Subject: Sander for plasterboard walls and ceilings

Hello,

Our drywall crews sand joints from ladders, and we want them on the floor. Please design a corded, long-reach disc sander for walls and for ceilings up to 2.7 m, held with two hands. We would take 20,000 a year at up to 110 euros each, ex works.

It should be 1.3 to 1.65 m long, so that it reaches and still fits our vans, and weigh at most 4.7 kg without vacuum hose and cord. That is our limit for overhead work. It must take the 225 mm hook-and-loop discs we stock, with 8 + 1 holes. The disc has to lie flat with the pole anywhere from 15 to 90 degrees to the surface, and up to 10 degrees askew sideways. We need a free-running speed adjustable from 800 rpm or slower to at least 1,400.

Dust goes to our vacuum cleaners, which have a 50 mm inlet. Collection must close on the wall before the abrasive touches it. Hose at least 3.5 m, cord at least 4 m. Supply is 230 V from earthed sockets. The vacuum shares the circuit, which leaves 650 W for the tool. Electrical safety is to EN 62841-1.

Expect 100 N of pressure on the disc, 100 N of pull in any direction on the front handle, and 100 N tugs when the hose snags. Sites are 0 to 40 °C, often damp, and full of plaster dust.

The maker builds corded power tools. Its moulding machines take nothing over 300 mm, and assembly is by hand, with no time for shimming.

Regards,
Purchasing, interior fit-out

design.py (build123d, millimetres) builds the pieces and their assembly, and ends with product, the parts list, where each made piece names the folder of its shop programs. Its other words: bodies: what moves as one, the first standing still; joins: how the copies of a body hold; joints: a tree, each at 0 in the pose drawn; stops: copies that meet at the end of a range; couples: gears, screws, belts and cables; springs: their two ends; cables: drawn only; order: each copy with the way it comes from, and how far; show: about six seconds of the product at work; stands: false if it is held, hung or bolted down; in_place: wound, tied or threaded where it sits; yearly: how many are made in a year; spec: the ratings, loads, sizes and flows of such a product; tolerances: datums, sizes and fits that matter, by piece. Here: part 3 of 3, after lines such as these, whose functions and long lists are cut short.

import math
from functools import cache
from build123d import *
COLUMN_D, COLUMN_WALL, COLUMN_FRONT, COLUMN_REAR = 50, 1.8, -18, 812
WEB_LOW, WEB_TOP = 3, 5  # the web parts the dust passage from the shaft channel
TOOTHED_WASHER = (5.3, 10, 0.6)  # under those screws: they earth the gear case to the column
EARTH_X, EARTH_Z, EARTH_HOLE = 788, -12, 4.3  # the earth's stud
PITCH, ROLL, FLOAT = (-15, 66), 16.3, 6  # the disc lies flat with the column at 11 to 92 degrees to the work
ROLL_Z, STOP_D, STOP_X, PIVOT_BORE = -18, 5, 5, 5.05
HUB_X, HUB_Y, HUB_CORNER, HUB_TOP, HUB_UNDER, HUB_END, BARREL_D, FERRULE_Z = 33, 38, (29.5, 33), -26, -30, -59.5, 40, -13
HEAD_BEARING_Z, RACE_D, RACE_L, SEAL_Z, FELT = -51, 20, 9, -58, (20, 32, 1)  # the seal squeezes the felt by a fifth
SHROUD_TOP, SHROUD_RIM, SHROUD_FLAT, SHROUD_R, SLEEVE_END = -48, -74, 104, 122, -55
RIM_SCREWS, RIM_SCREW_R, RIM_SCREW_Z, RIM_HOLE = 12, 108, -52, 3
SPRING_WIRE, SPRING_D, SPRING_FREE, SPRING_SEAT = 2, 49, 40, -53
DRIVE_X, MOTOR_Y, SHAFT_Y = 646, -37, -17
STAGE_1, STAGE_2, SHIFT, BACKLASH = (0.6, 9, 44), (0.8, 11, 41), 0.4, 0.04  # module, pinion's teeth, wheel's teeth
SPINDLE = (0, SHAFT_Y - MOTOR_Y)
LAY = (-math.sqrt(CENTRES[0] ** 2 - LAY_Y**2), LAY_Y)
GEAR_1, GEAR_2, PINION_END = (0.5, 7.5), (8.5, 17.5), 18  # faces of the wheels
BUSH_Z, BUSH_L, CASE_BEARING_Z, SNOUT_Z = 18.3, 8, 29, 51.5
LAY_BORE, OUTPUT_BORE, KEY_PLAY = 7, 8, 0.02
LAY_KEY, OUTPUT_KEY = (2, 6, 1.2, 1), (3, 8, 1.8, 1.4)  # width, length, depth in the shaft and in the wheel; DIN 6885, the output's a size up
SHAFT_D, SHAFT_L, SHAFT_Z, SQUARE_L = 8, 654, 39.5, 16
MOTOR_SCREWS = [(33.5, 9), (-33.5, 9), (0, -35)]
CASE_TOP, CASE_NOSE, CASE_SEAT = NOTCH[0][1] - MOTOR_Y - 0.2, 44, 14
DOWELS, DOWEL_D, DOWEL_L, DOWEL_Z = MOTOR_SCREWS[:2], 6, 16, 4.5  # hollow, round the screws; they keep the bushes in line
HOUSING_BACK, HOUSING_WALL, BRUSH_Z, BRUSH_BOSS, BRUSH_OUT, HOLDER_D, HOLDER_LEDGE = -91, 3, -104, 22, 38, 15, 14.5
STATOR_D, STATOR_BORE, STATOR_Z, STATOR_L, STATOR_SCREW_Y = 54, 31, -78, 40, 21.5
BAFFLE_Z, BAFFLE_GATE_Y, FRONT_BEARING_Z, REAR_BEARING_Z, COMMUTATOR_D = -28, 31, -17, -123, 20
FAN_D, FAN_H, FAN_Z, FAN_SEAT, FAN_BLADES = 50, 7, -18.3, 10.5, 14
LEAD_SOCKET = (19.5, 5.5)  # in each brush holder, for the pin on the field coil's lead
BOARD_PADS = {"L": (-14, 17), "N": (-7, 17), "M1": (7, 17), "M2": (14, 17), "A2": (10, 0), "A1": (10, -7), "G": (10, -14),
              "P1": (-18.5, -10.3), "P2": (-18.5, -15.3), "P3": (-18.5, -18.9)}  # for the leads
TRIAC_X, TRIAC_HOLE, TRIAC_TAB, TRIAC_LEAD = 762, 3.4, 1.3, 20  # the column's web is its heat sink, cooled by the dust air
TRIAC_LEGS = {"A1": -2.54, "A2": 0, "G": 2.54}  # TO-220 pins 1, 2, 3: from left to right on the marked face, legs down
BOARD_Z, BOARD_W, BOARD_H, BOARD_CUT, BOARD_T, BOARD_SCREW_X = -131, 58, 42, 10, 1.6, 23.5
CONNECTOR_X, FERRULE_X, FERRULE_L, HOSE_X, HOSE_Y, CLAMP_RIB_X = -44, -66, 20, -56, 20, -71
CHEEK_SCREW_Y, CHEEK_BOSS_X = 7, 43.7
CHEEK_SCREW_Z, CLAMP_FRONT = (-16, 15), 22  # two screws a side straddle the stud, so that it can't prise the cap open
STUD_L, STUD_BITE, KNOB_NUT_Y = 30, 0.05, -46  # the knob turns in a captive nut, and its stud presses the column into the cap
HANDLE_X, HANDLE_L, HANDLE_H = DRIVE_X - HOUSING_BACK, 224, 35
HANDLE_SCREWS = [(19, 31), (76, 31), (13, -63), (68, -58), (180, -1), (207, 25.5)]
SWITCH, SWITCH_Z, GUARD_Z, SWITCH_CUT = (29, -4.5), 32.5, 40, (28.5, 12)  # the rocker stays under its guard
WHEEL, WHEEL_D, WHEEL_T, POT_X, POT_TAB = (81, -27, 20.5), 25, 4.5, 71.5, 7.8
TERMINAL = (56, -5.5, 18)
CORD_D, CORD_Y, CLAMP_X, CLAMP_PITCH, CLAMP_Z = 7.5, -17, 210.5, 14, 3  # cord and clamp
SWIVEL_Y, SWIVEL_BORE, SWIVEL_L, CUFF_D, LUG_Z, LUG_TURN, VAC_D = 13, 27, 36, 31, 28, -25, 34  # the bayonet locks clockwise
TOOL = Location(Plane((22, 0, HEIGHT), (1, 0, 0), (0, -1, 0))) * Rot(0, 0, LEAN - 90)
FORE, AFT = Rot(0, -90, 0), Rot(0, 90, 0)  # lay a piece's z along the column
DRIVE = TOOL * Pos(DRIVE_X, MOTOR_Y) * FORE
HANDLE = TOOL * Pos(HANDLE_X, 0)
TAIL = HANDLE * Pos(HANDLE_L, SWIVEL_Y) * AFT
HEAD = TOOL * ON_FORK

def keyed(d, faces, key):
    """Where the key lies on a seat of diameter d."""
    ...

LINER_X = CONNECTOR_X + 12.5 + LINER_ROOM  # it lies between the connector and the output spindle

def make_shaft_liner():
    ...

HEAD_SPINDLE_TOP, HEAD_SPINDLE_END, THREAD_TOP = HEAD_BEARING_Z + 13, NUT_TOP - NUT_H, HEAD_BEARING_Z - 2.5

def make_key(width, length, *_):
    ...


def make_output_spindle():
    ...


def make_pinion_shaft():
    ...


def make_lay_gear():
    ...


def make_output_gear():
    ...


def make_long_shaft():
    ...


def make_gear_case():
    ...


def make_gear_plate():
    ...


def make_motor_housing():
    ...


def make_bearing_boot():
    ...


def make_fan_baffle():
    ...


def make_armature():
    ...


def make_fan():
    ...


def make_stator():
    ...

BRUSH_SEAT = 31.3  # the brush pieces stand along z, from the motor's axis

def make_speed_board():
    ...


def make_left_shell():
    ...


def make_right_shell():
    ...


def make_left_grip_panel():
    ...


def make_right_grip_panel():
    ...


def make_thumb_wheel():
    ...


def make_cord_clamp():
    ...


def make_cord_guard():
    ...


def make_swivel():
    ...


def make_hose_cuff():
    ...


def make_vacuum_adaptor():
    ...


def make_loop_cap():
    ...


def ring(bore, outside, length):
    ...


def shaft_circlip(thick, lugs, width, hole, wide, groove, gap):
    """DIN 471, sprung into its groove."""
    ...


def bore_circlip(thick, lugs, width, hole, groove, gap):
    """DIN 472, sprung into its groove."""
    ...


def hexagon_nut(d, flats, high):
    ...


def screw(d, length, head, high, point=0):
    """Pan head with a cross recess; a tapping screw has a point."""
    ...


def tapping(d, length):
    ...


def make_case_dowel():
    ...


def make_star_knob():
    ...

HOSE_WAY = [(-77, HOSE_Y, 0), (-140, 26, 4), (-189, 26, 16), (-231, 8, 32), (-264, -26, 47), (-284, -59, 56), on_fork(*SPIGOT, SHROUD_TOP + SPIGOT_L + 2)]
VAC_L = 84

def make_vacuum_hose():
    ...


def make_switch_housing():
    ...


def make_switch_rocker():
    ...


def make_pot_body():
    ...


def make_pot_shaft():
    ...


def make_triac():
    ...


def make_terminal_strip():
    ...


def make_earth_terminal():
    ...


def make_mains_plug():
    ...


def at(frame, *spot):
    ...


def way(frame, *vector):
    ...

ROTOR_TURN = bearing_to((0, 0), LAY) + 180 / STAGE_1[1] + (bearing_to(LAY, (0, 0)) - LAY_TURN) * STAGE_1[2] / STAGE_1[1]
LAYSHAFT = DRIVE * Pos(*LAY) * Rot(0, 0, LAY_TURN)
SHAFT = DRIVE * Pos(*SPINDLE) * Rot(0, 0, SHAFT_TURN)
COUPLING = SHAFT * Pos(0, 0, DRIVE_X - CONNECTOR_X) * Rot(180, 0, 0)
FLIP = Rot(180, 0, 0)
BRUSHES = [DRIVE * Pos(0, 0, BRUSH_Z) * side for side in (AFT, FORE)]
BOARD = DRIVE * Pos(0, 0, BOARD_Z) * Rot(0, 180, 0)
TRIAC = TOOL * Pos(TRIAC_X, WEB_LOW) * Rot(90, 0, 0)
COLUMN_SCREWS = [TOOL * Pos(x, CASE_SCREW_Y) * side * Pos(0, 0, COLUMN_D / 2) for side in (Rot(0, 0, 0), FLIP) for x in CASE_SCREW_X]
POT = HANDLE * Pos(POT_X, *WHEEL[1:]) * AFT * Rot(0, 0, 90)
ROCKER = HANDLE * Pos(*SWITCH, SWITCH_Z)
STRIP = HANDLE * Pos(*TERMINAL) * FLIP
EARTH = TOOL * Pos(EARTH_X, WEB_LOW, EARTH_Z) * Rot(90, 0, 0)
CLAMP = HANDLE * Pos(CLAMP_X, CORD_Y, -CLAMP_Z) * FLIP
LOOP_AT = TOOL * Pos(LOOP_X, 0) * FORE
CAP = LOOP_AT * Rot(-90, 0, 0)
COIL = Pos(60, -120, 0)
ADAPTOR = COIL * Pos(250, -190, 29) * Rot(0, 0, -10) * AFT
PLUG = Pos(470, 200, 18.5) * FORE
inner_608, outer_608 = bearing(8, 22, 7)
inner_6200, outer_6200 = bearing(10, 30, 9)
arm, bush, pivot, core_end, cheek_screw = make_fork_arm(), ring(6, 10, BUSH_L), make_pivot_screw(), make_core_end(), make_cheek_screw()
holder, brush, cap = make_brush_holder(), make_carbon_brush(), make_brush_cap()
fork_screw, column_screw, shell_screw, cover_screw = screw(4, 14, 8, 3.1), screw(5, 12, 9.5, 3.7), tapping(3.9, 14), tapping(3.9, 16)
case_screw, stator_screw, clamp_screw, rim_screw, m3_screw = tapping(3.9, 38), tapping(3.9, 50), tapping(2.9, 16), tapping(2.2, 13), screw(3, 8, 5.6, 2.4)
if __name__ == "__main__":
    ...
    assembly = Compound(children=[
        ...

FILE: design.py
        CAP * make_loop_cap(),  # Loop cap-1
        CAP * Pos(0, 0, STUD_BITE - COLUMN_D / 2 - STUD_L) * FLIP * make_star_knob(),  # Star knob-1
        CAP * Pos(0, 0, KNOB_NUT_Y) * Rot(0, 0, 30) * hexagon_nut(6, 10, 5.2),  # Knob nut-1
        *[LOOP_AT * Pos(s * CHEEK_BOSS_X, CHEEK_SCREW_Y, z) * side * cheek_screw for s, side in ((1, AFT), (-1, FORE)) for z in CHEEK_SCREW_Z],  # Cheek screw
        SHAFT * Pos(0, 0, SHAFT_Z) * make_long_shaft(),  # Long shaft-1
        TOOL * Pos(LINER_X, SHAFT_Y) * AFT * make_shaft_liner(),  # Shaft liner-1
        DRIVE * make_gear_case(),  # Gear case-1
        *[place * ring(*TOOTHED_WASHER) for place in COLUMN_SCREWS],  # Toothed washer
        *[place * Pos(0, 0, TOOTHED_WASHER[2]) * column_screw for place in COLUMN_SCREWS],  # Column screw

        *[DRIVE * Pos(*spot, CASE_SEAT) * case_screw for spot in MOTOR_SCREWS],  # Case screw
        SHAFT * make_output_spindle(),  # Output spindle-1
        SHAFT * Pos(0, 0, CASE_BEARING_Z) * inner_6200,  # Case bearing inner-1
        SHAFT * Pos(0, 0, CASE_BEARING_Z) * outer_6200,  # Case bearing outer-1
        DRIVE * Pos(*SPINDLE, CASE_BEARING_Z - 1.2) * bore_circlip(1.2, 4.8, 3, 2, 31.4, 5.5),  # Case bearing circlip-1
        SHAFT * Pos(0, 0, CASE_BEARING_Z - 1) * shaft_circlip(1, 3.3, 1.8, 1.5, 3, 9.6, 2.4),  # Spindle circlip-1
        SHAFT * Pos(0, 0, GEAR_2[0]) * make_output_gear(),  # Output gear-1
        SHAFT * Pos(0, 0, GEAR_2[0] - 0.8) * shaft_circlip(0.8, 3.2, 1.5, 1.2, 2.4, 7.6, 1.8),  # Gear circlip-1
        SHAFT * keyed(OUTPUT_BORE, GEAR_2, OUTPUT_KEY) * make_key(*OUTPUT_KEY),  # Output key-1
        LAYSHAFT * keyed(LAY_BORE, GEAR_1, LAY_KEY) * make_key(*LAY_KEY),  # Lay key-1
        LAYSHAFT * make_pinion_shaft(),  # Pinion shaft-1
        LAYSHAFT * Pos(0, 0, GEAR_1[0]) * make_lay_gear(),  # Lay gear-1
        *[DRIVE * Pos(*spot, z) * bush for spot, z in ((SPINDLE, -BUSH_L), (LAY, -BUSH_L), (LAY, BUSH_Z))],  # Bush
        DRIVE * make_gear_plate(),  # Gear plate-1
        *[DRIVE * Pos(*spot, DOWEL_Z - DOWEL_L) * make_case_dowel() for spot in DOWELS],  # Case dowel
        DRIVE * Pos(0, 0, REAR_BEARING_Z) * make_bearing_boot(),  # Bearing boot-1
        DRIVE * make_motor_housing(),  # Motor housing-1
        DRIVE * make_fan_baffle(),  # Fan baffle-1
        DRIVE * Rot(0, 0, ROTOR_TURN) * make_armature(),  # Armature-1
        DRIVE * Pos(0, 0, FAN_Z) * FLIP * make_fan(),  # Fan-1
        *[DRIVE * Pos(0, 0, z) * inner_608 for z in (FRONT_BEARING_Z, REAR_BEARING_Z)],  # Motor bearing inner
        *[DRIVE * Pos(0, 0, z) * outer_608 for z in (FRONT_BEARING_Z, REAR_BEARING_Z)],  # Motor bearing outer
        DRIVE * Pos(0, 0, STATOR_Z) * make_stator(),  # Stator-1
        *[DRIVE * Pos(0, s * STATOR_SCREW_Y, STATOR_Z + STATOR_L) * stator_screw for s in (1, -1)],  # Stator screw
        *[place * holder for place in BRUSHES],  # Brush holder
        *[place * brush for place in BRUSHES],  # Carbon brush
        *[place * cap for place in BRUSHES],  # Brush cap
        BOARD * make_speed_board(),  # Speed board-1
        TRIAC * make_triac(),  # Triac-1
        TRIAC * Pos(0, 0, TRIAC_TAB) * m3_screw,  # Triac screw-1
        TRIAC * Pos(0, 0, WEB_LOW - WEB_TOP) * FLIP * hexagon_nut(3, 5.5, 2.4),  # Triac nut-1
        *[BOARD * Pos(s * BOARD_SCREW_X, 0, BOARD_T) * shell_screw for s in (1, -1)],  # Board screw
        HANDLE * make_left_shell(),  # Left shell-1
        HANDLE * make_right_shell(),  # Right shell-1
        HANDLE * make_left_grip_panel(),  # Left grip panel-1
        HANDLE * make_right_grip_panel(),  # Right grip panel-1
        *[HANDLE * Pos(*spot, -4) * FLIP * shell_screw for spot in HANDLE_SCREWS],  # Shell screw
        ROCKER * make_switch_housing(),  # Switch housing-1
        ROCKER * Pos(0, 0, 1) * Rot(0, 10, 0) * make_switch_rocker(),  # Switch rocker-1
        POT * make_pot_body(),  # Potentiometer body-1
        POT * make_pot_shaft(),  # Potentiometer shaft-1
        POT * Pos(0, 0, 2) * hexagon_nut(7, 10, 2),  # Potentiometer nut-1
        POT * Pos(0, 0, WHEEL[0] - POT_X) * make_thumb_wheel(),  # Thumb wheel-1
        STRIP * make_terminal_strip(),  # Terminal strip-1
        STRIP * Pos(0, 0, 2.5) * tapping(2.2, 9.5),  # Terminal screw-1
        EARTH * make_earth_terminal(),  # Earth terminal-1
        EARTH * Pos(0, 0, 0.8) * ring(4.3, 8, 0.5),  # Earth lock washer-1
        EARTH * Pos(0, 0, 1.3) * screw(4, 8, 8, 3.1),  # Earth screw-1
        EARTH * Pos(0, 0, WEB_LOW - WEB_TOP) * FLIP * hexagon_nut(4, 7, 3.2),  # Earth nut-1

        CLAMP * make_cord_clamp(),  # Cord clamp-1
        *[CLAMP * Pos(0, s * CLAMP_PITCH / 2, 3) * clamp_screw for s in (1, -1)],  # Clamp screw
        HANDLE * Pos(HANDLE_L, CORD_Y) * AFT * make_cord_guard(),  # Cord guard-1
        TAIL * make_swivel(),  # Swivel-1
        TAIL * Rot(0, 0, LUG_TURN) * make_hose_cuff(),  # Hose cuff-1
        TAIL * Pos(0, 0, SWIVEL_L + 4) * make_vacuum_hose(),  # Vacuum hose-1
        ADAPTOR * make_vacuum_adaptor(),  # Vacuum adaptor-1
        PLUG * make_mains_plug(),  # Mains plug-1
    ])


def made(name, material, finish, **more):
    return {name: {"folder": name.lower().replace(" ", "_"), "material": material, "finish": finish, **more}}

def bought(name, what, material=None, finish=None, grams=None, **more):
    return {name: {"bought": what, **({"material": material, "finish": finish, "grams": grams} if material else {}), **more}}


def thread(male, d, pitch, a, b):
    return {"male": male, "d": d, "pitch": pitch, "from": a, "to": b}


def each(name, count):
    return [f"{name}-{k + 1}" for k in range(count)]


def put(names, frame, direction, travel=60, **more):
    return {"put": [n if n[0] == "@" or n[-1].isdigit() else n + "-1" for n in names], "from": way(frame, *direction), "travel": travel, **more}


def group(name, first, *steps):
    return {"group": name, "steps": [{"put": first}, *steps]}


def hinge(name, on, moves, frame, axis=(0, 0, 1), **more):
    return {"name": name, "type": "hinge", "on": on, "moves": moves, "at": at(frame, 0, 0, 0), "axis": way(frame, *axis), **more}


def lead(colour, *spots, d=1.8):
    """A wire through spots of the handle, each heading for the next."""
    points = [Vector(at(HANDLE, *spot)) for spot in spots]
    ways = [(points[min(k + 1, len(points) - 1)] - points[max(k - 1, 0)]).normalized() for k in range(len(points))]
    return {"d": d, "finish": colour + " plastic", "through": [["frame", list(p), list(w)] for p, w in zip(points, ways)]}


def coiled_hose():
    spots = [(at(TAIL, 0, 0, SWIVEL_L + 4 + VAC_L), way(TAIL, 0, 0, 1)), ([520, 30, 80], [-0.4, 0.4, -0.8]), ([340, 85, VAC_D / 2], [-1, 0, 0])]
    for k, (r, z) in enumerate([(205, 17), (200, 17), (190, 17), (178, 17), (167, 17), (160, 17), (152, 17), (143, 22), (150, 48), (170, 48), (180, 48)], 1):
        c, s = math.cos(math.pi / 2 * k), math.sin(math.pi / 2 * k)
        spots.append((at(COIL, r * c, r * s, z), [-s, c, 0]))
    spots.append((at(ADAPTOR, 0, 0, 20), way(ADAPTOR, 0, 0, 1)))
    return {"d": VAC_D, "finish": DARK, "through": [["frame", *spot] for spot in spots]}


NYLON, STEEL, CAST = "PA6-GF30", "case-hardening steel 16MnCr5", "aluminium A380"
BLACK, DARK, GREY = "black plastic", "#343436 plastic", "#8c8c8e plastic"
UP, DOWN, AHEAD, BEHIND = (0, 0, 1), (0, 0, -1), (-1, 0, 0), (1, 0, 0)
FLEXIBLE_SHAFT, VACUUM_HOSE = "flexible shaft 8 mm with 6 mm square ends, in a 14 mm sheath with ferrules", "corrugated vacuum hose, 28 mm bore, 34 outside, 4 m"
ROCKER_SWITCH, POTENTIOMETER = "rocker switch 31 x 15, cut-out 28.5 x 12, 1-pole, 250 V 16 A", "rotary potentiometer 16 mm, 500k linear, 250 V, insulated D shaft 15, M7"
SHEATH = [["frame", at(TOOL, FERRULE_X - FERRULE_L + 1, SHAFT_Y), way(TOOL, *AHEAD)], ["frame", at(TOOL, -188, -47), way(TOOL, -0.85, -0.53)],
          ["hub", at(HEAD, 0, 0, FERRULE_Z + 4), way(HEAD, *DOWN)]]
CORD_END = (199, -14, 0)
EARTH_BIGHT = [(86, -18, -11), (77, -17, -18), (70, -6, -20)]  # if the cord slips in its clamp, the earth core is the last to go taut
STRIP_IN, STRIP_OUT = ([(TERMINAL[0] + s * 6, TERMINAL[1] + y, TERMINAL[2] - 3.4) for y in (-4, 4)] for s in (1, -1))
TABS = [(SWITCH[0] + x, SWITCH[1], SWITCH_Z - 18) for x in (9, 0)]
BRUSH_LEAD = [(-5, -19, 13), (-3.5, -14, 14), (2, -13.5, 14.5), (14, -21, 19), (23, -27, 19.5), *[(x, MOTOR_Y + LEAD_SOCKET[1], LEAD_SOCKET[0]) for x in (22, 18)]]  # from its field coil
PADS = {name: (DRIVE_X - HANDLE_X - BOARD_Z + BOARD_T, MOTOR_Y + y, -x) for name, (x, y) in BOARD_PADS.items()}

product = {
    "name": "Long-reach drywall sander",
    "yearly": 20000,
    "pieces": {
        **made("Column", "aluminium 6063-T6", "black paint"),
        **made("Neck", "aluminium 6061-T4", "aluminium"),
        **made("Foam grip", "foam", "#48484a foam"),
        **made("Fork arm", CAST, "aluminium"),
        **made("Pivot ring", CAST, "aluminium"),
        **made("Hub", CAST, "aluminium"),
        **made("Head spindle", STEEL, "steel", threads=[thread(True, 14, 2, [0, 0, THREAD_TOP], [0, 0, HEAD_SPINDLE_END])]),
        **made("Seal race", "hardened shaft steel", "steel", threads=[thread(False, 14, 2, [0, 0, 0], [0, 0, RACE_L])]),
        **made("Felt washer", "felt", "white felt"),
        **made("Shroud spring", "spring steel", "blackened steel"),
        **made("Guide block", NYLON, BLACK),
        **made("Shroud", "ABS", GREY),
        **made("Rim ring", "ABS", DARK),
        **made("Sanding plate", NYLON, BLACK),
        **made("Sponge pad", "foam", "grey foam"),
        **{n: p for name in ("Plate hooks", "Pad loops", "Pad hooks") for n, p in made(name, "fabric", "black fabric").items()},
        **made("Shaft liner", "PA6", "white plastic"),
        **made("Shaft connector", "alloy steel 42CrMo4", "steel"),
        **made("Dust guide", "PP", BLACK),
        **made("Left cover", NYLON, DARK),
        **made("Right cover", NYLON, DARK),
        **made("Loop handle", NYLON, DARK),
        **made("Loop cap", CAST, "#343436 paint"),
        **made("Long shaft", "alloy steel 42CrMo4", "steel"),
        **made("Gear case", CAST, "aluminium"),
        **made("Output spindle", STEEL, "steel"),
        **made("Pinion shaft", STEEL, "steel"),
        **made("Output gear", STEEL, "steel"),
        **made("Lay gear", STEEL, "steel"),
        **made("Gear plate", CAST, "black paint"),
        **made("Motor housing", NYLON + " V0", GREY),
        **made("Bearing boot", "rubber NBR", "black rubber"),
        **made("Fan", NYLON, BLACK),
        **made("Fan baffle", NYLON, BLACK),
        **made("Speed board", "FR4", "green"),
        **made("Left shell", NYLON + " V0", DARK),
        **made("Right shell", NYLON + " V0", DARK),
        **made("Left grip panel", "TPE", "#707072 rubber"),
        **made("Right grip panel", "TPE", "#707072 rubber"),
        **made("Thumb wheel", "ABS", GREY),
        **made("Cord clamp", "PA6", BLACK),
        **made("Cord guard", "TPE", "black rubber"),
        **made("Swivel", "acetal (POM)", BLACK),
        **made("Hose cuff", "HDPE", BLACK),
        **made("Vacuum adaptor", "HDPE", BLACK),
        **bought("Holding pin", "ISO2338 6x30"),
        **bought("Fork screw", "ISO7045 M4x14 with locking patch"),
        **{n: p for name in ("Fork pivot", "Hub pivot") for n, p in bought(name, "slotted headless screw with shank ISO 2342 M5 x 14, 45H, with locking patch", "steel", "zinc steel", 2,
                                                                           threads=[thread(True, 5, 0.8, [0, 0, -7.2], [0, 0, -14])]).items()},
        **{f"{name} bearing {part}": {"bought": f"BEARING {size}", "material": "bearing steel 100Cr6", "finish": "steel"}
           for name, size in (("Head", "6002-2RS"), ("Connector", "6001-2RS"), ("Case", "6200-2RS"), ("Motor", "608-2RZ")) for part in ("inner", "outer")},
        **bought("Head bearing circlip", "bore circlip DIN 472 32 x 1.2, groove 33.7 x 1.3", "spring steel", "blackened steel", 2.2, flexible=True),
        **bought("Case bearing circlip", "bore circlip DIN 472 30 x 1.2, groove 31.4 x 1.3", "spring steel", "blackened steel", 2, flexible=True),
        **bought("Shroud circlip", "shaft circlip DIN 471 40 x 1.75, groove 37.5 x 1.85", "spring steel", "blackened steel", 6, flexible=True),
        **bought("Connector circlip", "shaft circlip DIN 471 12 x 1, groove 11.5 x 1.1", "spring steel", "blackened steel", 0.5, flexible=True),
        **bought("Spindle circlip", "shaft circlip DIN 471 10 x 1, groove 9.6 x 1.1", "spring steel", "blackened steel", 0.4, flexible=True),
        **bought("Gear circlip", "shaft circlip DIN 471 8 x 0.8, groove 7.6 x 0.9", "spring steel", "blackened steel", 0.2, flexible=True),
        **bought("Shaft seal", "radial shaft seal 20 x 32 x 5", "rubber NBR", "black rubber", 5),
        **bought("Bristle ring", "ring strip brush 240 mm, nylon bristles in a beaded plastic back", "PA6", BLACK, 35),
        **bought("Rim screw", "TAPPING 2.2x13"),
        **bought("Block screw", "ISO7045 M3x8 with locking patch"),
        **bought("Plate nut", "ISO4032 M14"),
        **bought("Abrasive disc", "hook-and-loop sanding disc 225 mm, 8 + 1 holes, P120", "paper", "#b9b2a4 paper", 14),
        **bought("Head hose", "stretch hose 31 mm, soft PVC on a steel coil spring 1 x 32 x 363, 30 turns", "PVC", DARK, 70, flexible=True),
        **bought("Hose clip", "plastic hose clip 34 mm", "PA6", BLACK, 4),
        **bought("Cover ferrule", FLEXIBLE_SHAFT, "steel", "blackened steel", 18),
        **bought("Hub ferrule", FLEXIBLE_SHAFT, "steel", "blackened steel", 14, threads=[thread(True, 14, 1.5, [0, 0, 0], [0, 0, -14])]),
        **bought("Core end", FLEXIBLE_SHAFT, "steel", "steel", 10),
        **bought("Cover screw", "TAPPING 3.9x16"),
        **bought("Star knob", "star knob 25, DIN 6336, with an M6 x 30 steel stud", "PA6 on steel", BLACK, 12, threads=[thread(True, 6, 1, [0, 0, 0], [0, 0, -STUD_L])]),
        **bought("Knob nut", "ISO4032 M6"),
        **bought("Cheek screw", "ISO4762 M5x12 with locking patch"),
        **bought("Column screw", "ISO7045 M5x12 with locking patch"),
        **bought("Toothed washer", "toothed lock washer DIN 6797 A 5.3", "spring steel", "zinc steel", 0.2),
        **bought("Case screw", "TAPPING 3.9x38"),
        **bought("Lay key", "parallel key DIN 6885 A 2 x 2 x 6", "steel C45", "steel", 0.2),
        **bought("Output key", "parallel key DIN 6885 A 3 x 3 x 8", "steel C45", "steel", 0.5),
        **bought("Bush", "sintered bronze bush 6 x 10 x 8", "sintered bronze SINT-A50, oil-soaked", "bronze", 2.7),
        **bought("Case dowel", "slotted spring pin ISO 13337 6 x 16, light duty", "spring steel", "blackened steel", 1.5),
        **bought("Armature", "universal motor armature 230 V 550 W, 29000 rpm, with a knurled fan seat and a hardened 9-tooth pinion, module 0.6", "steel", "steel", 330),
        **bought("Stator", "universal motor stator 230 V 550 W, 54 x 40, two field coils", "silicon steel", "grey steel", 400),
        **bought("Stator screw", "TAPPING 3.9x50"),
        **bought("Brush holder", "carbon brush holder 5 x 8, 15 mm, knurled, with brass liner and terminal", "bakelite", BLACK, 7, threads=[thread(False, 12, 1, [0, 0, BRUSH_SEAT], [0, 0, BRUSH_OUT - 0.5])]),
        **bought("Carbon brush", "sprung carbon brush, 5 x 8", "carbon graphite", "black", 1.4),
        **bought("Brush cap", "brush holder cap M12 x 1", "bakelite", BLACK, 1, threads=[thread(True, 12, 1, [0, 0, BRUSH_SEAT], [0, 0, BRUSH_OUT - 1])]),
        **bought("Triac", "triac BTA16-600BW, TO-220 with an insulated tab", "epoxy on tinned copper", BLACK, 2),
        **bought("Triac screw", "ISO7045 M3x8 with locking patch"),
        **bought("Triac nut", "ISO4032 M3"),
        **bought("Board screw", "TAPPING 3.9x14"),
        **bought("Shell screw", "TAPPING 3.9x14"),
        **bought("Switch housing", ROCKER_SWITCH, "pa66", BLACK, 4),
        **bought("Switch rocker", ROCKER_SWITCH, "pa66", GREY, 1),
        **bought("Potentiometer body", POTENTIOMETER, "zinc steel", "zinc steel", 6.5, threads=[thread(True, 7, 0.75, [0, 0, 1], [0, 0, 7])]),
        **bought("Potentiometer shaft", POTENTIOMETER, "pa66", BLACK, 0.6),
        **bought("Potentiometer nut", POTENTIOMETER, "nickel brass", "nickel", 0.8, threads=[thread(False, 7, 0.75, [0, 0, 0], [0, 0, 2])]),
        **bought("Terminal strip", "terminal strip, 2 poles, 2.5 mm2, 450 V, 24 A", "pa6", "white plastic", 4.5),
        **bought("Terminal screw", "TAPPING 2.2x9.5"),
        **bought("Earth terminal", "toothed ring terminal M4, 1.5 mm2", "tinned copper", "tin", 1),
        **bought("Earth lock washer", "toothed lock washer DIN 6797 A 4.3", "spring steel", "zinc steel", 0.15),
        **bought("Earth screw", "ISO7045 M4x8 with locking patch"),
        **bought("Earth nut", "ISO4032 M4"),
        **bought("Clamp screw", "TAPPING 2.9x16"),
        **bought("Vacuum hose", VACUUM_HOSE, "HDPE", DARK, 20, flexible=True),
        **bought("Mains plug", "European mains plug CEE 7/7, 10 A, 4.6 m cord 3 x 1 mm2", "PVC", BLACK, 60),
    },
    "bodies": {
        "frame": [],
        "rotor": ["Armature-1", "Fan-1", *each("Motor bearing inner", 2)],
        "layshaft": ["Pinion shaft-1", "Lay gear-1", "Lay key-1"],
        "drive": ["Output spindle-1", "Output gear-1", "Output key-1", "Gear circlip-1", "Spindle circlip-1", "Case bearing inner-1", "Long shaft-1", "Shaft connector-1",
                  "Connector bearing inner-1", "Connector circlip-1", "Core end-1"],
        "ring": ["Pivot ring-1", *each("Fork pivot", 2)],
        "hub": ["Hub-1", *each("Hub pivot", 2), "Guide block-1", *each("Block screw", 2), "Head bearing outer-1", "Head bearing circlip-1", "Felt washer-1", "Shaft seal-1", "Shroud circlip-1", "Hub ferrule-1", "Shroud spring-1"],
        "shroud": ["Shroud-1", "Rim ring-1", *each("Rim screw", RIM_SCREWS), "Bristle ring-1", "Hose clip-1", "Head hose-1"],
        "disc": ["Head spindle-1", "Head bearing inner-1", "Seal race-1", "Plate nut-1", "Sanding plate-1", "Plate hooks-1", "Pad loops-1", "Sponge pad-1", "Pad hooks-1",
                 "Abrasive disc-1", "Core end-2"],
        "rocker": ["Switch rocker-1"],
        "wheel": ["Thumb wheel-1", "Potentiometer shaft-1"],
        "swivel": ["Swivel-1", "Hose cuff-1", "Vacuum hose-1"],
    },
    "joins": [
        ["Neck-1", "Column-1", "weld"],  # TIG, all round
        ["Foam grip-1", "Column-1", "press"],  # stretched on
        *[[arm, "Neck-1", "clamp"] for arm in each("Fork arm", 2)],
        ["Head bearing outer-1", "Hub-1", "press"], ["Shaft seal-1", "Hub-1", "press"], ["Head bearing inner-1", "Head spindle-1", "press"],
        ["Bristle ring-1", "Rim ring-1", "snap"], ["Sanding plate-1", "Plate nut-1", "overmould"],
        ["Plate hooks-1", "Sanding plate-1", "glue"], ["Pad loops-1", "Sponge pad-1", "glue"], ["Pad hooks-1", "Sponge pad-1", "glue"],  # pad and disc hold by hook and loop
        ["Stator-1", "Motor housing-1", "press"],
        ["Connector bearing inner-1", "Shaft connector-1", "press"], ["Case bearing inner-1", "Output spindle-1", "press"],
        ["Case bearing outer-1", "Gear case-1", "press"], ["Lay gear-1", "Pinion shaft-1", "press"],
        ["Bush-1", "Gear plate-1", "press"], ["Bush-2", "Gear plate-1", "press"], ["Bush-3", "Gear case-1", "press"],
        *[[dowel, "Gear plate-1", "press"] for dowel in each("Case dowel", 2)],
        *[[part, "Armature-1", "press"] for part in ("Fan-1", *each("Motor bearing inner", 2))],  # the fan seat's knurl is drawn plain
        ["Motor bearing outer-1", "Gear plate-1", "press"], ["Motor bearing outer-2", "Bearing boot-1", "press"], ["Bearing boot-1", "Motor housing-1", "press"],  # the boot grips by its squeeze
        *[[holder, "Motor housing-1", "press"] for holder in each("Brush holder", 2)],  # their knurl is drawn plain
        *[[f"{side} grip panel-1", f"{side} shell-1", "overmould"] for side in ("Left", "Right")],
        ["Hose clip-1", "Head hose-1", "clamp"], ["Hose clip-1", "Shroud-1", "clamp"],
        ["Switch housing-1", "Left shell-1", "snap"], ["Thumb wheel-1", "Potentiometer shaft-1", "press"],  # the flat turns it, the window keeps it on
        ["Vacuum hose-1", "Hose cuff-1", "weld"],  # spin-welded, as is the adaptor on the hose's far end, which is drawn as a cable
        ["Hose cuff-1", "Swivel-1", "snap"],  # a bayonet with a catch, undone by hand
    ],
    "joints": [
        hinge("motor", "frame", "rotor", DRIVE),
        hinge("lay", "frame", "layshaft", LAYSHAFT),
        hinge("output", "frame", "drive", SHAFT),
        hinge("pitch", "frame", "ring", HEAD, (0, 1, 0), range=list(PITCH), holds_by="load"),  # the wall sets the head
        hinge("roll", "ring", "hub", HEAD * Pos(0, 0, ROLL_Z), (1, 0, 0), range=[-ROLL, ROLL], holds_by="load"),
        {"name": "float", "type": "slide", "on": "hub", "moves": "shroud", "at": at(HEAD, 0, 0, SHROUD_TOP), "axis": way(HEAD, *UP), "range": [0, FLOAT]},
        hinge("sand", "hub", "disc", HEAD * Pos(0, 0, HEAD_BEARING_Z), DOWN),
        hinge("switch", "frame", "rocker", ROCKER * Pos(0, 0, 1), (0, -1, 0), range=[0, 20], holds_by=["Switch rocker-1", "Switch housing-1"]),
        hinge("speed", "frame", "wheel", POT, range=[0, 300], holds_by=["Potentiometer shaft-1", "Potentiometer body-1"]),
        hinge("swivel", "frame", "swivel", TAIL),
    ],
    "stops": [
        *[{"joint": "pitch", "at": end, "between": ["Pivot ring-1", "Fork arm-1"]} for end in PITCH],
        *[{"joint": "roll", "at": s * ROLL, "between": ["Hub-1", "Pivot ring-1"]} for s in (1, -1)],
        {"joint": "float", "at": 0, "between": ["Shroud-1", "Shroud circlip-1"]}, {"joint": "float", "at": FLOAT, "between": ["Shroud-1", "Guide block-1"]},
    ],
    "couples": [
        {"follows": "lay", "drive": "motor", "ratio": -STAGE_1[1] / STAGE_1[2], "between": ["Lay gear-1", "Armature-1"]},
        {"follows": "output", "drive": "lay", "ratio": -STAGE_2[1] / STAGE_2[2], "between": ["Output gear-1", "Pinion shaft-1"]},
        {"follows": "sand", "drive": "output", "ratio": 1, "cable": True},  # the flexible shaft turns it and pulls nothing
    ],
    "springs": [{"copy": "Shroud spring-1", "from": ["hub", at(HEAD, 0, 0, HUB_UNDER)], "to": ["shroud", at(HEAD, 0, 0, SPRING_SEAT)]},
                # the coil spring in the head hose keeps it open, lets it stretch as the head tilts, and biases the head; it is drawn as one with its skin
                {"copy": "Head hose-1", "from": ["frame", at(TOOL, *HOSE_WAY[0])], "to": ["shroud", at(TOOL, *HOSE_WAY[-1])]}],
    "cables": [
        {"d": SHAFT_D, "finish": "steel", "through": [["drive", at(COUPLING, 0, 0, -32), way(TOOL, *AHEAD)], *SHEATH, ["disc", at(HEAD, 0, 0, FERRULE_Z - 5), way(HEAD, *DOWN)]]},
        {"d": 14, "finish": "black rubber", "through": SHEATH},
        coiled_hose(),
        {"d": CORD_D, "finish": "black rubber", "through": [["frame", at(HANDLE, *CORD_END), way(TOOL, *BEHIND)],
                                                            *[["frame", at(HANDLE, x, CORD_Y, 0), way(TOOL, *BEHIND)] for x in (CLAMP_X - 3, HANDLE_L + 54)],
                                                            ["frame", [487, 55, 220], [0.2, 0.5, -0.8]], ["frame", [560, 140, 20], [0, 0.8, -0.6]], ["frame", at(PLUG, 0, 0, 0), way(PLUG, *UP)]]},
        *[lead(colour, CORD_END, (180, -9, z), (150, -6, z), (100, -6, z), *end, d=2.2) for colour, z, end in (
            ("brown", 4, [(76, -7, 14), (68, *STRIP_IN[0][1:]), STRIP_IN[0]]), ("blue", 0, [(76, -3, 11), (68, *STRIP_IN[1][1:]), STRIP_IN[1]]),
            ("green", -4, [*EARTH_BIGHT, (EARTH_X - HANDLE_X + 10, WEB_LOW - 1.8, EARTH_Z)]))],
        lead("black", STRIP_OUT[0], (45, *STRIP_OUT[0][1:]), (41, -7, 15), TABS[0]),
        lead("red", TABS[1], (31, -8, 11), (44, -13, 10), (47, -18, 13), PADS["L"]),
        lead("blue", STRIP_OUT[1], (45, *STRIP_OUT[1][1:]), (44, -5, 5), (47, -17, 5), PADS["N"]),
        *[lead("white", PADS[pad], (46, -17, PADS[pad][2]), (40, -12.5, s * 9), (20, -12, s * 10), (4, -12, s * 10), (-2, -13, s * 10), (-5, -19, s * 11)) for pad, s in (("M1", 1), ("M2", -1))],
        *[lead(colour, PADS[pad], (x, *PADS[pad][1:]), (x + 2, -20, z - 2), (x, -3, z), (TRIAC_X - HANDLE_X + TRIAC_LEAD - 1, WEB_LOW - 2.7, z))
          for (pad, z), colour, x in zip(TRIAC_LEGS.items(), ("blue", "white", "yellow"), (53, 50, 56))],
        *[lead("white", *[(x, y, s * z) for x, y, z in BRUSH_LEAD], d=1.4) for s in (1, -1)],
        *[lead(colour, PADS[pad], (47, *PADS[pad][1:]), (58, y - 38, 5), (POT_X - 3.5, WHEEL[1] + y, WHEEL[2] - 16.5), d=1.2)
          for colour, pad, y in (("red", "P1", -5), ("white", "P2", 0), ("black", "P3", 5))],
    ],
    "order": [
        {"put": ["Column-1"]},
        put(["Neck"], TOOL, (0, -1, 0)),
        put(["Foam grip"], TOOL, BEHIND, 600),
        {"put": ["Loop handle-1"], "path": [way(TOOL, 0, -32, 0), way(TOOL, 620, 0, 0)]},
        {"put": ["Loop cap-1"], "path": [way(TOOL, 0, 8, 0), way(TOOL, -60, 0, 0), way(TOOL, 0, 60, 0)]},
        put(["Cheek screw-1", "Cheek screw-2"], TOOL, UP), put(["Cheek screw-3", "Cheek screw-4"], TOOL, DOWN), put(["Knob nut"], TOOL, BEHIND, 30), put(["Star knob"], CAP, DOWN),
        put(["Shaft liner"], TOOL, BEHIND, 720), put(["Long shaft"], TOOL, BEHIND, 720),
        group("rotor", ["Armature-1"], put(["Fan"], DRIVE, UP), put(["Motor bearing inner-2", "Motor bearing outer-2"], DRIVE, DOWN), put(["Bearing boot"], DRIVE, DOWN)),
        group("spindle", ["Gear case-1"],
              put(["Case bearing inner", "Case bearing outer"], DRIVE, DOWN), put(["Case bearing circlip", "Bush-3"], DRIVE, DOWN),
              put(["Output spindle"], DRIVE, UP, 70), put(["Spindle circlip"], DRIVE, DOWN),
              {"put": ["Output key-1"], "path": [way(SHAFT, 4, 0, 0), way(SHAFT, 0, 0, -40)]}, put(["Output gear"], DRIVE, DOWN), put(["Gear circlip"], DRIVE, DOWN)),
        group("layshaft", ["Pinion shaft-1"], put(["Lay key-1"], LAYSHAFT, (1, 0, 0)), put(["Lay gear"], DRIVE, DOWN)),
        group("plate", ["Gear plate-1"], put(["Bush-1", "Bush-2", *each("Case dowel", 2)], DRIVE, UP),
              put(["Motor bearing inner-1", "Motor bearing outer-1"], DRIVE, DOWN), put(["@rotor"], DRIVE, DOWN)),
        group("gearbox", ["@spindle"], put(["@layshaft"], DRIVE, DOWN), put(["@plate"], DRIVE, DOWN)),
        group("motor", ["Motor housing-1"],
              put(["Stator"], DRIVE, UP, 100), put(each("Stator screw", 2), DRIVE, UP, 90), put(["Fan baffle"], DRIVE, UP),
              put(["@gearbox"], DRIVE, UP, 130), put(each("Case screw", 3), DRIVE, UP, 80),
              *[put([f"{name}-{k + 1}"], place, UP) for k, place in enumerate(BRUSHES) for name in ("Brush holder", "Carbon brush", "Brush cap")],
              put(["Speed board"], DRIVE, DOWN), put(each("Board screw", 2), DRIVE, DOWN)),
        put(["Triac nut"], TOOL, BEHIND, 60), put(["Triac"], TRIAC, UP, 30), put(["Triac screw"], TRIAC, UP, 30),

        put(["Earth nut"], TOOL, BEHIND, 40), *[put([name], EARTH, UP, 30) for name in ("Earth terminal", "Earth lock washer", "Earth screw")],
        {"put": ["@motor"], "path": [way(TOOL, 56, 0, 0), way(TOOL, 0, -80, 0)]},
        *[put([f"{name}-{k}", f"{name}-{k + 1}"], TOOL, side) for k, side in ((1, UP), (3, DOWN)) for name in ("Toothed washer", "Column screw")],
        put(["Holding pin"], TOOL, UP),
        group("sanding plate", ["Plate nut-1"], put(["Sanding plate"], HEAD, DOWN), put(["Plate hooks"], HEAD, DOWN)),
        group("pad", ["Sponge pad-1"], put(["Pad loops"], HEAD, UP), put(["Pad hooks"], HEAD, DOWN)),
        group("head spindle", ["Head spindle-1"], put(["Head bearing inner", "Head bearing outer"], HEAD, DOWN), put(["Seal race"], HEAD, DOWN)),
        group("shroud", ["Shroud-1"], put(["Rim ring"], HEAD, UP), put(each("Rim screw", RIM_SCREWS), HEAD, UP), put(["Bristle ring"], HEAD, DOWN)),

        group("head", ["Hub-1"], put(["Guide block"], HEAD, DOWN), put(each("Block screw", 2), HEAD, DOWN),
              put(["@head spindle"], HEAD, DOWN), put(["Head bearing circlip"], HEAD, DOWN), put(["Felt washer"], HEAD, DOWN), put(["Shaft seal"], HEAD, DOWN),
              put(["Shroud spring"], HEAD, DOWN), put(["@shroud"], HEAD, DOWN), put(["Shroud circlip"], HEAD, DOWN), put(["@sanding plate"], HEAD, DOWN),
              put(["Pivot ring"], HEAD, UP), put(["Hub pivot-1"], HEAD, (1, 0, 0), 25), put(["Hub pivot-2"], HEAD, (-1, 0, 0), 25)),
        put(["Fork arm-1"], TOOL, UP), put(["Fork arm-2"], TOOL, DOWN), put(["Fork screw-1"], TOOL, UP), put(["Fork screw-2"], TOOL, DOWN),
        put(["@head"], HEAD, DOWN), put(["Fork pivot-1"], TOOL, UP, 25), put(["Fork pivot-2"], TOOL, DOWN, 25),
        group("connector", ["Shaft connector-1"], put(["Connector bearing inner", "Connector bearing outer"], TOOL, AHEAD), put(["Connector circlip"], TOOL, AHEAD)),
        put(["@connector"], TOOL, AHEAD, 40), put(["Dust guide"], TOOL, AHEAD, 40),
        put(["Core end-2"], HEAD, UP, 50), put(["Hub ferrule"], HEAD, UP, 30), put(["Core end-1"], TOOL, AHEAD, 30), put(["Cover ferrule"], TOOL, AHEAD, 30),
        put(["Hose clip"], HEAD, UP, 30), {"put": ["Head hose-1"], "in_place": "threaded"},  # bent, and pushed onto both spigots
        put(["Left cover"], TOOL, UP), put(["Right cover"], TOOL, DOWN), put(each("Cover screw", 4), TOOL, DOWN),
        group("dial", ["Potentiometer body-1", "Potentiometer shaft-1"], put(["Potentiometer nut"], POT, UP), put(["Thumb wheel"], POT, UP)),
        group("left handle", ["Left shell-1"], put(["Left grip panel"], TOOL, UP),
              put(["Switch housing", "Switch rocker"], TOOL, UP), put(["@dial"], TOOL, DOWN), put(["Terminal strip"], TOOL, DOWN), put(["Terminal screw"], TOOL, DOWN),
              put(["Cord guard", "Swivel"], TOOL, DOWN), put(["Cord clamp"], TOOL, DOWN), put(each("Clamp screw", 2), TOOL, DOWN)),
        group("right handle", ["Right shell-1"], put(["Right grip panel"], TOOL, DOWN)),
        put(["@left handle"], TOOL, UP, 80), put(["@right handle"], TOOL, DOWN, 80), put(each("Shell screw", 6), TOOL, DOWN),
        group("hose", ["Hose cuff-1"], put(["Vacuum hose"], TAIL, UP)),
        put(["@hose"], TAIL, UP, 40, turn={"at": at(TAIL, 0, 0, 0), "axis": way(TAIL, *UP), "angle": -LUG_TURN}),
        put(["@pad"], HEAD, DOWN), put(["Abrasive disc"], HEAD, DOWN),
        {"put": ["Vacuum adaptor-1", "Mains plug-1"], "from": [0, 0, 1], "travel": 60},
    ],
    "show": [
        {"move": {"switch": 20}, "seconds": 0.4},
        {"move": {"speed": 240, "motor": 3000}, "seconds": 1},
        {"move": {"motor": 9000, "pitch": -12, "float": FLOAT}, "seconds": 1.3, "steady": True},
        {"move": {"motor": 15000, "pitch": 60, "roll": 12}, "seconds": 1.5, "steady": True},
        {"move": {"motor": 21000, "pitch": 0, "roll": -12}, "seconds": 1.3, "steady": True},
        {"move": {"motor": 22500, "roll": 0, "float": 0, "switch": 0}, "seconds": 0.8},
    ],
    # the shafts' seats are bored in one set-up with the dowels' holes, and are gauged from these and the joint face
    "tolerances": {name: {"general": "ISO 2768-mK", "datums": [[6, -33, 0], *[[*spot, dowel_z] for spot in DOWELS]],
                          "features": [{"at": [*spot, z], "position": 0.04} for spot, z in zip((SPINDLE, LAY), seats)]}
                   for name, dowel_z, seats in (("Gear case", DOWEL_Z / 2, (CASE_BEARING_Z + 4, BUSH_Z + 4)), ("Gear plate", -4, (-4, -4)))},
    "stands": False,
    "spec": {"volts": 230, "watts": 550, "grams": 4700,
             "loads": [{"on": "Abrasive disc-1", "newtons": 100, "way": way(HEAD, *UP)}, {"joint": "sand", "newton_metres": 3.2}],
             # the bought head hose, of 31 mm bore, brings the air from the shroud to the dust guide's mouth
             "flows": [{"of": "air", "bar": 0.2, "in": at(TOOL, *HOSE_WAY[0]), "out": at(TAIL, 0, 0, LUG_Z), "bore": 20}]},
}
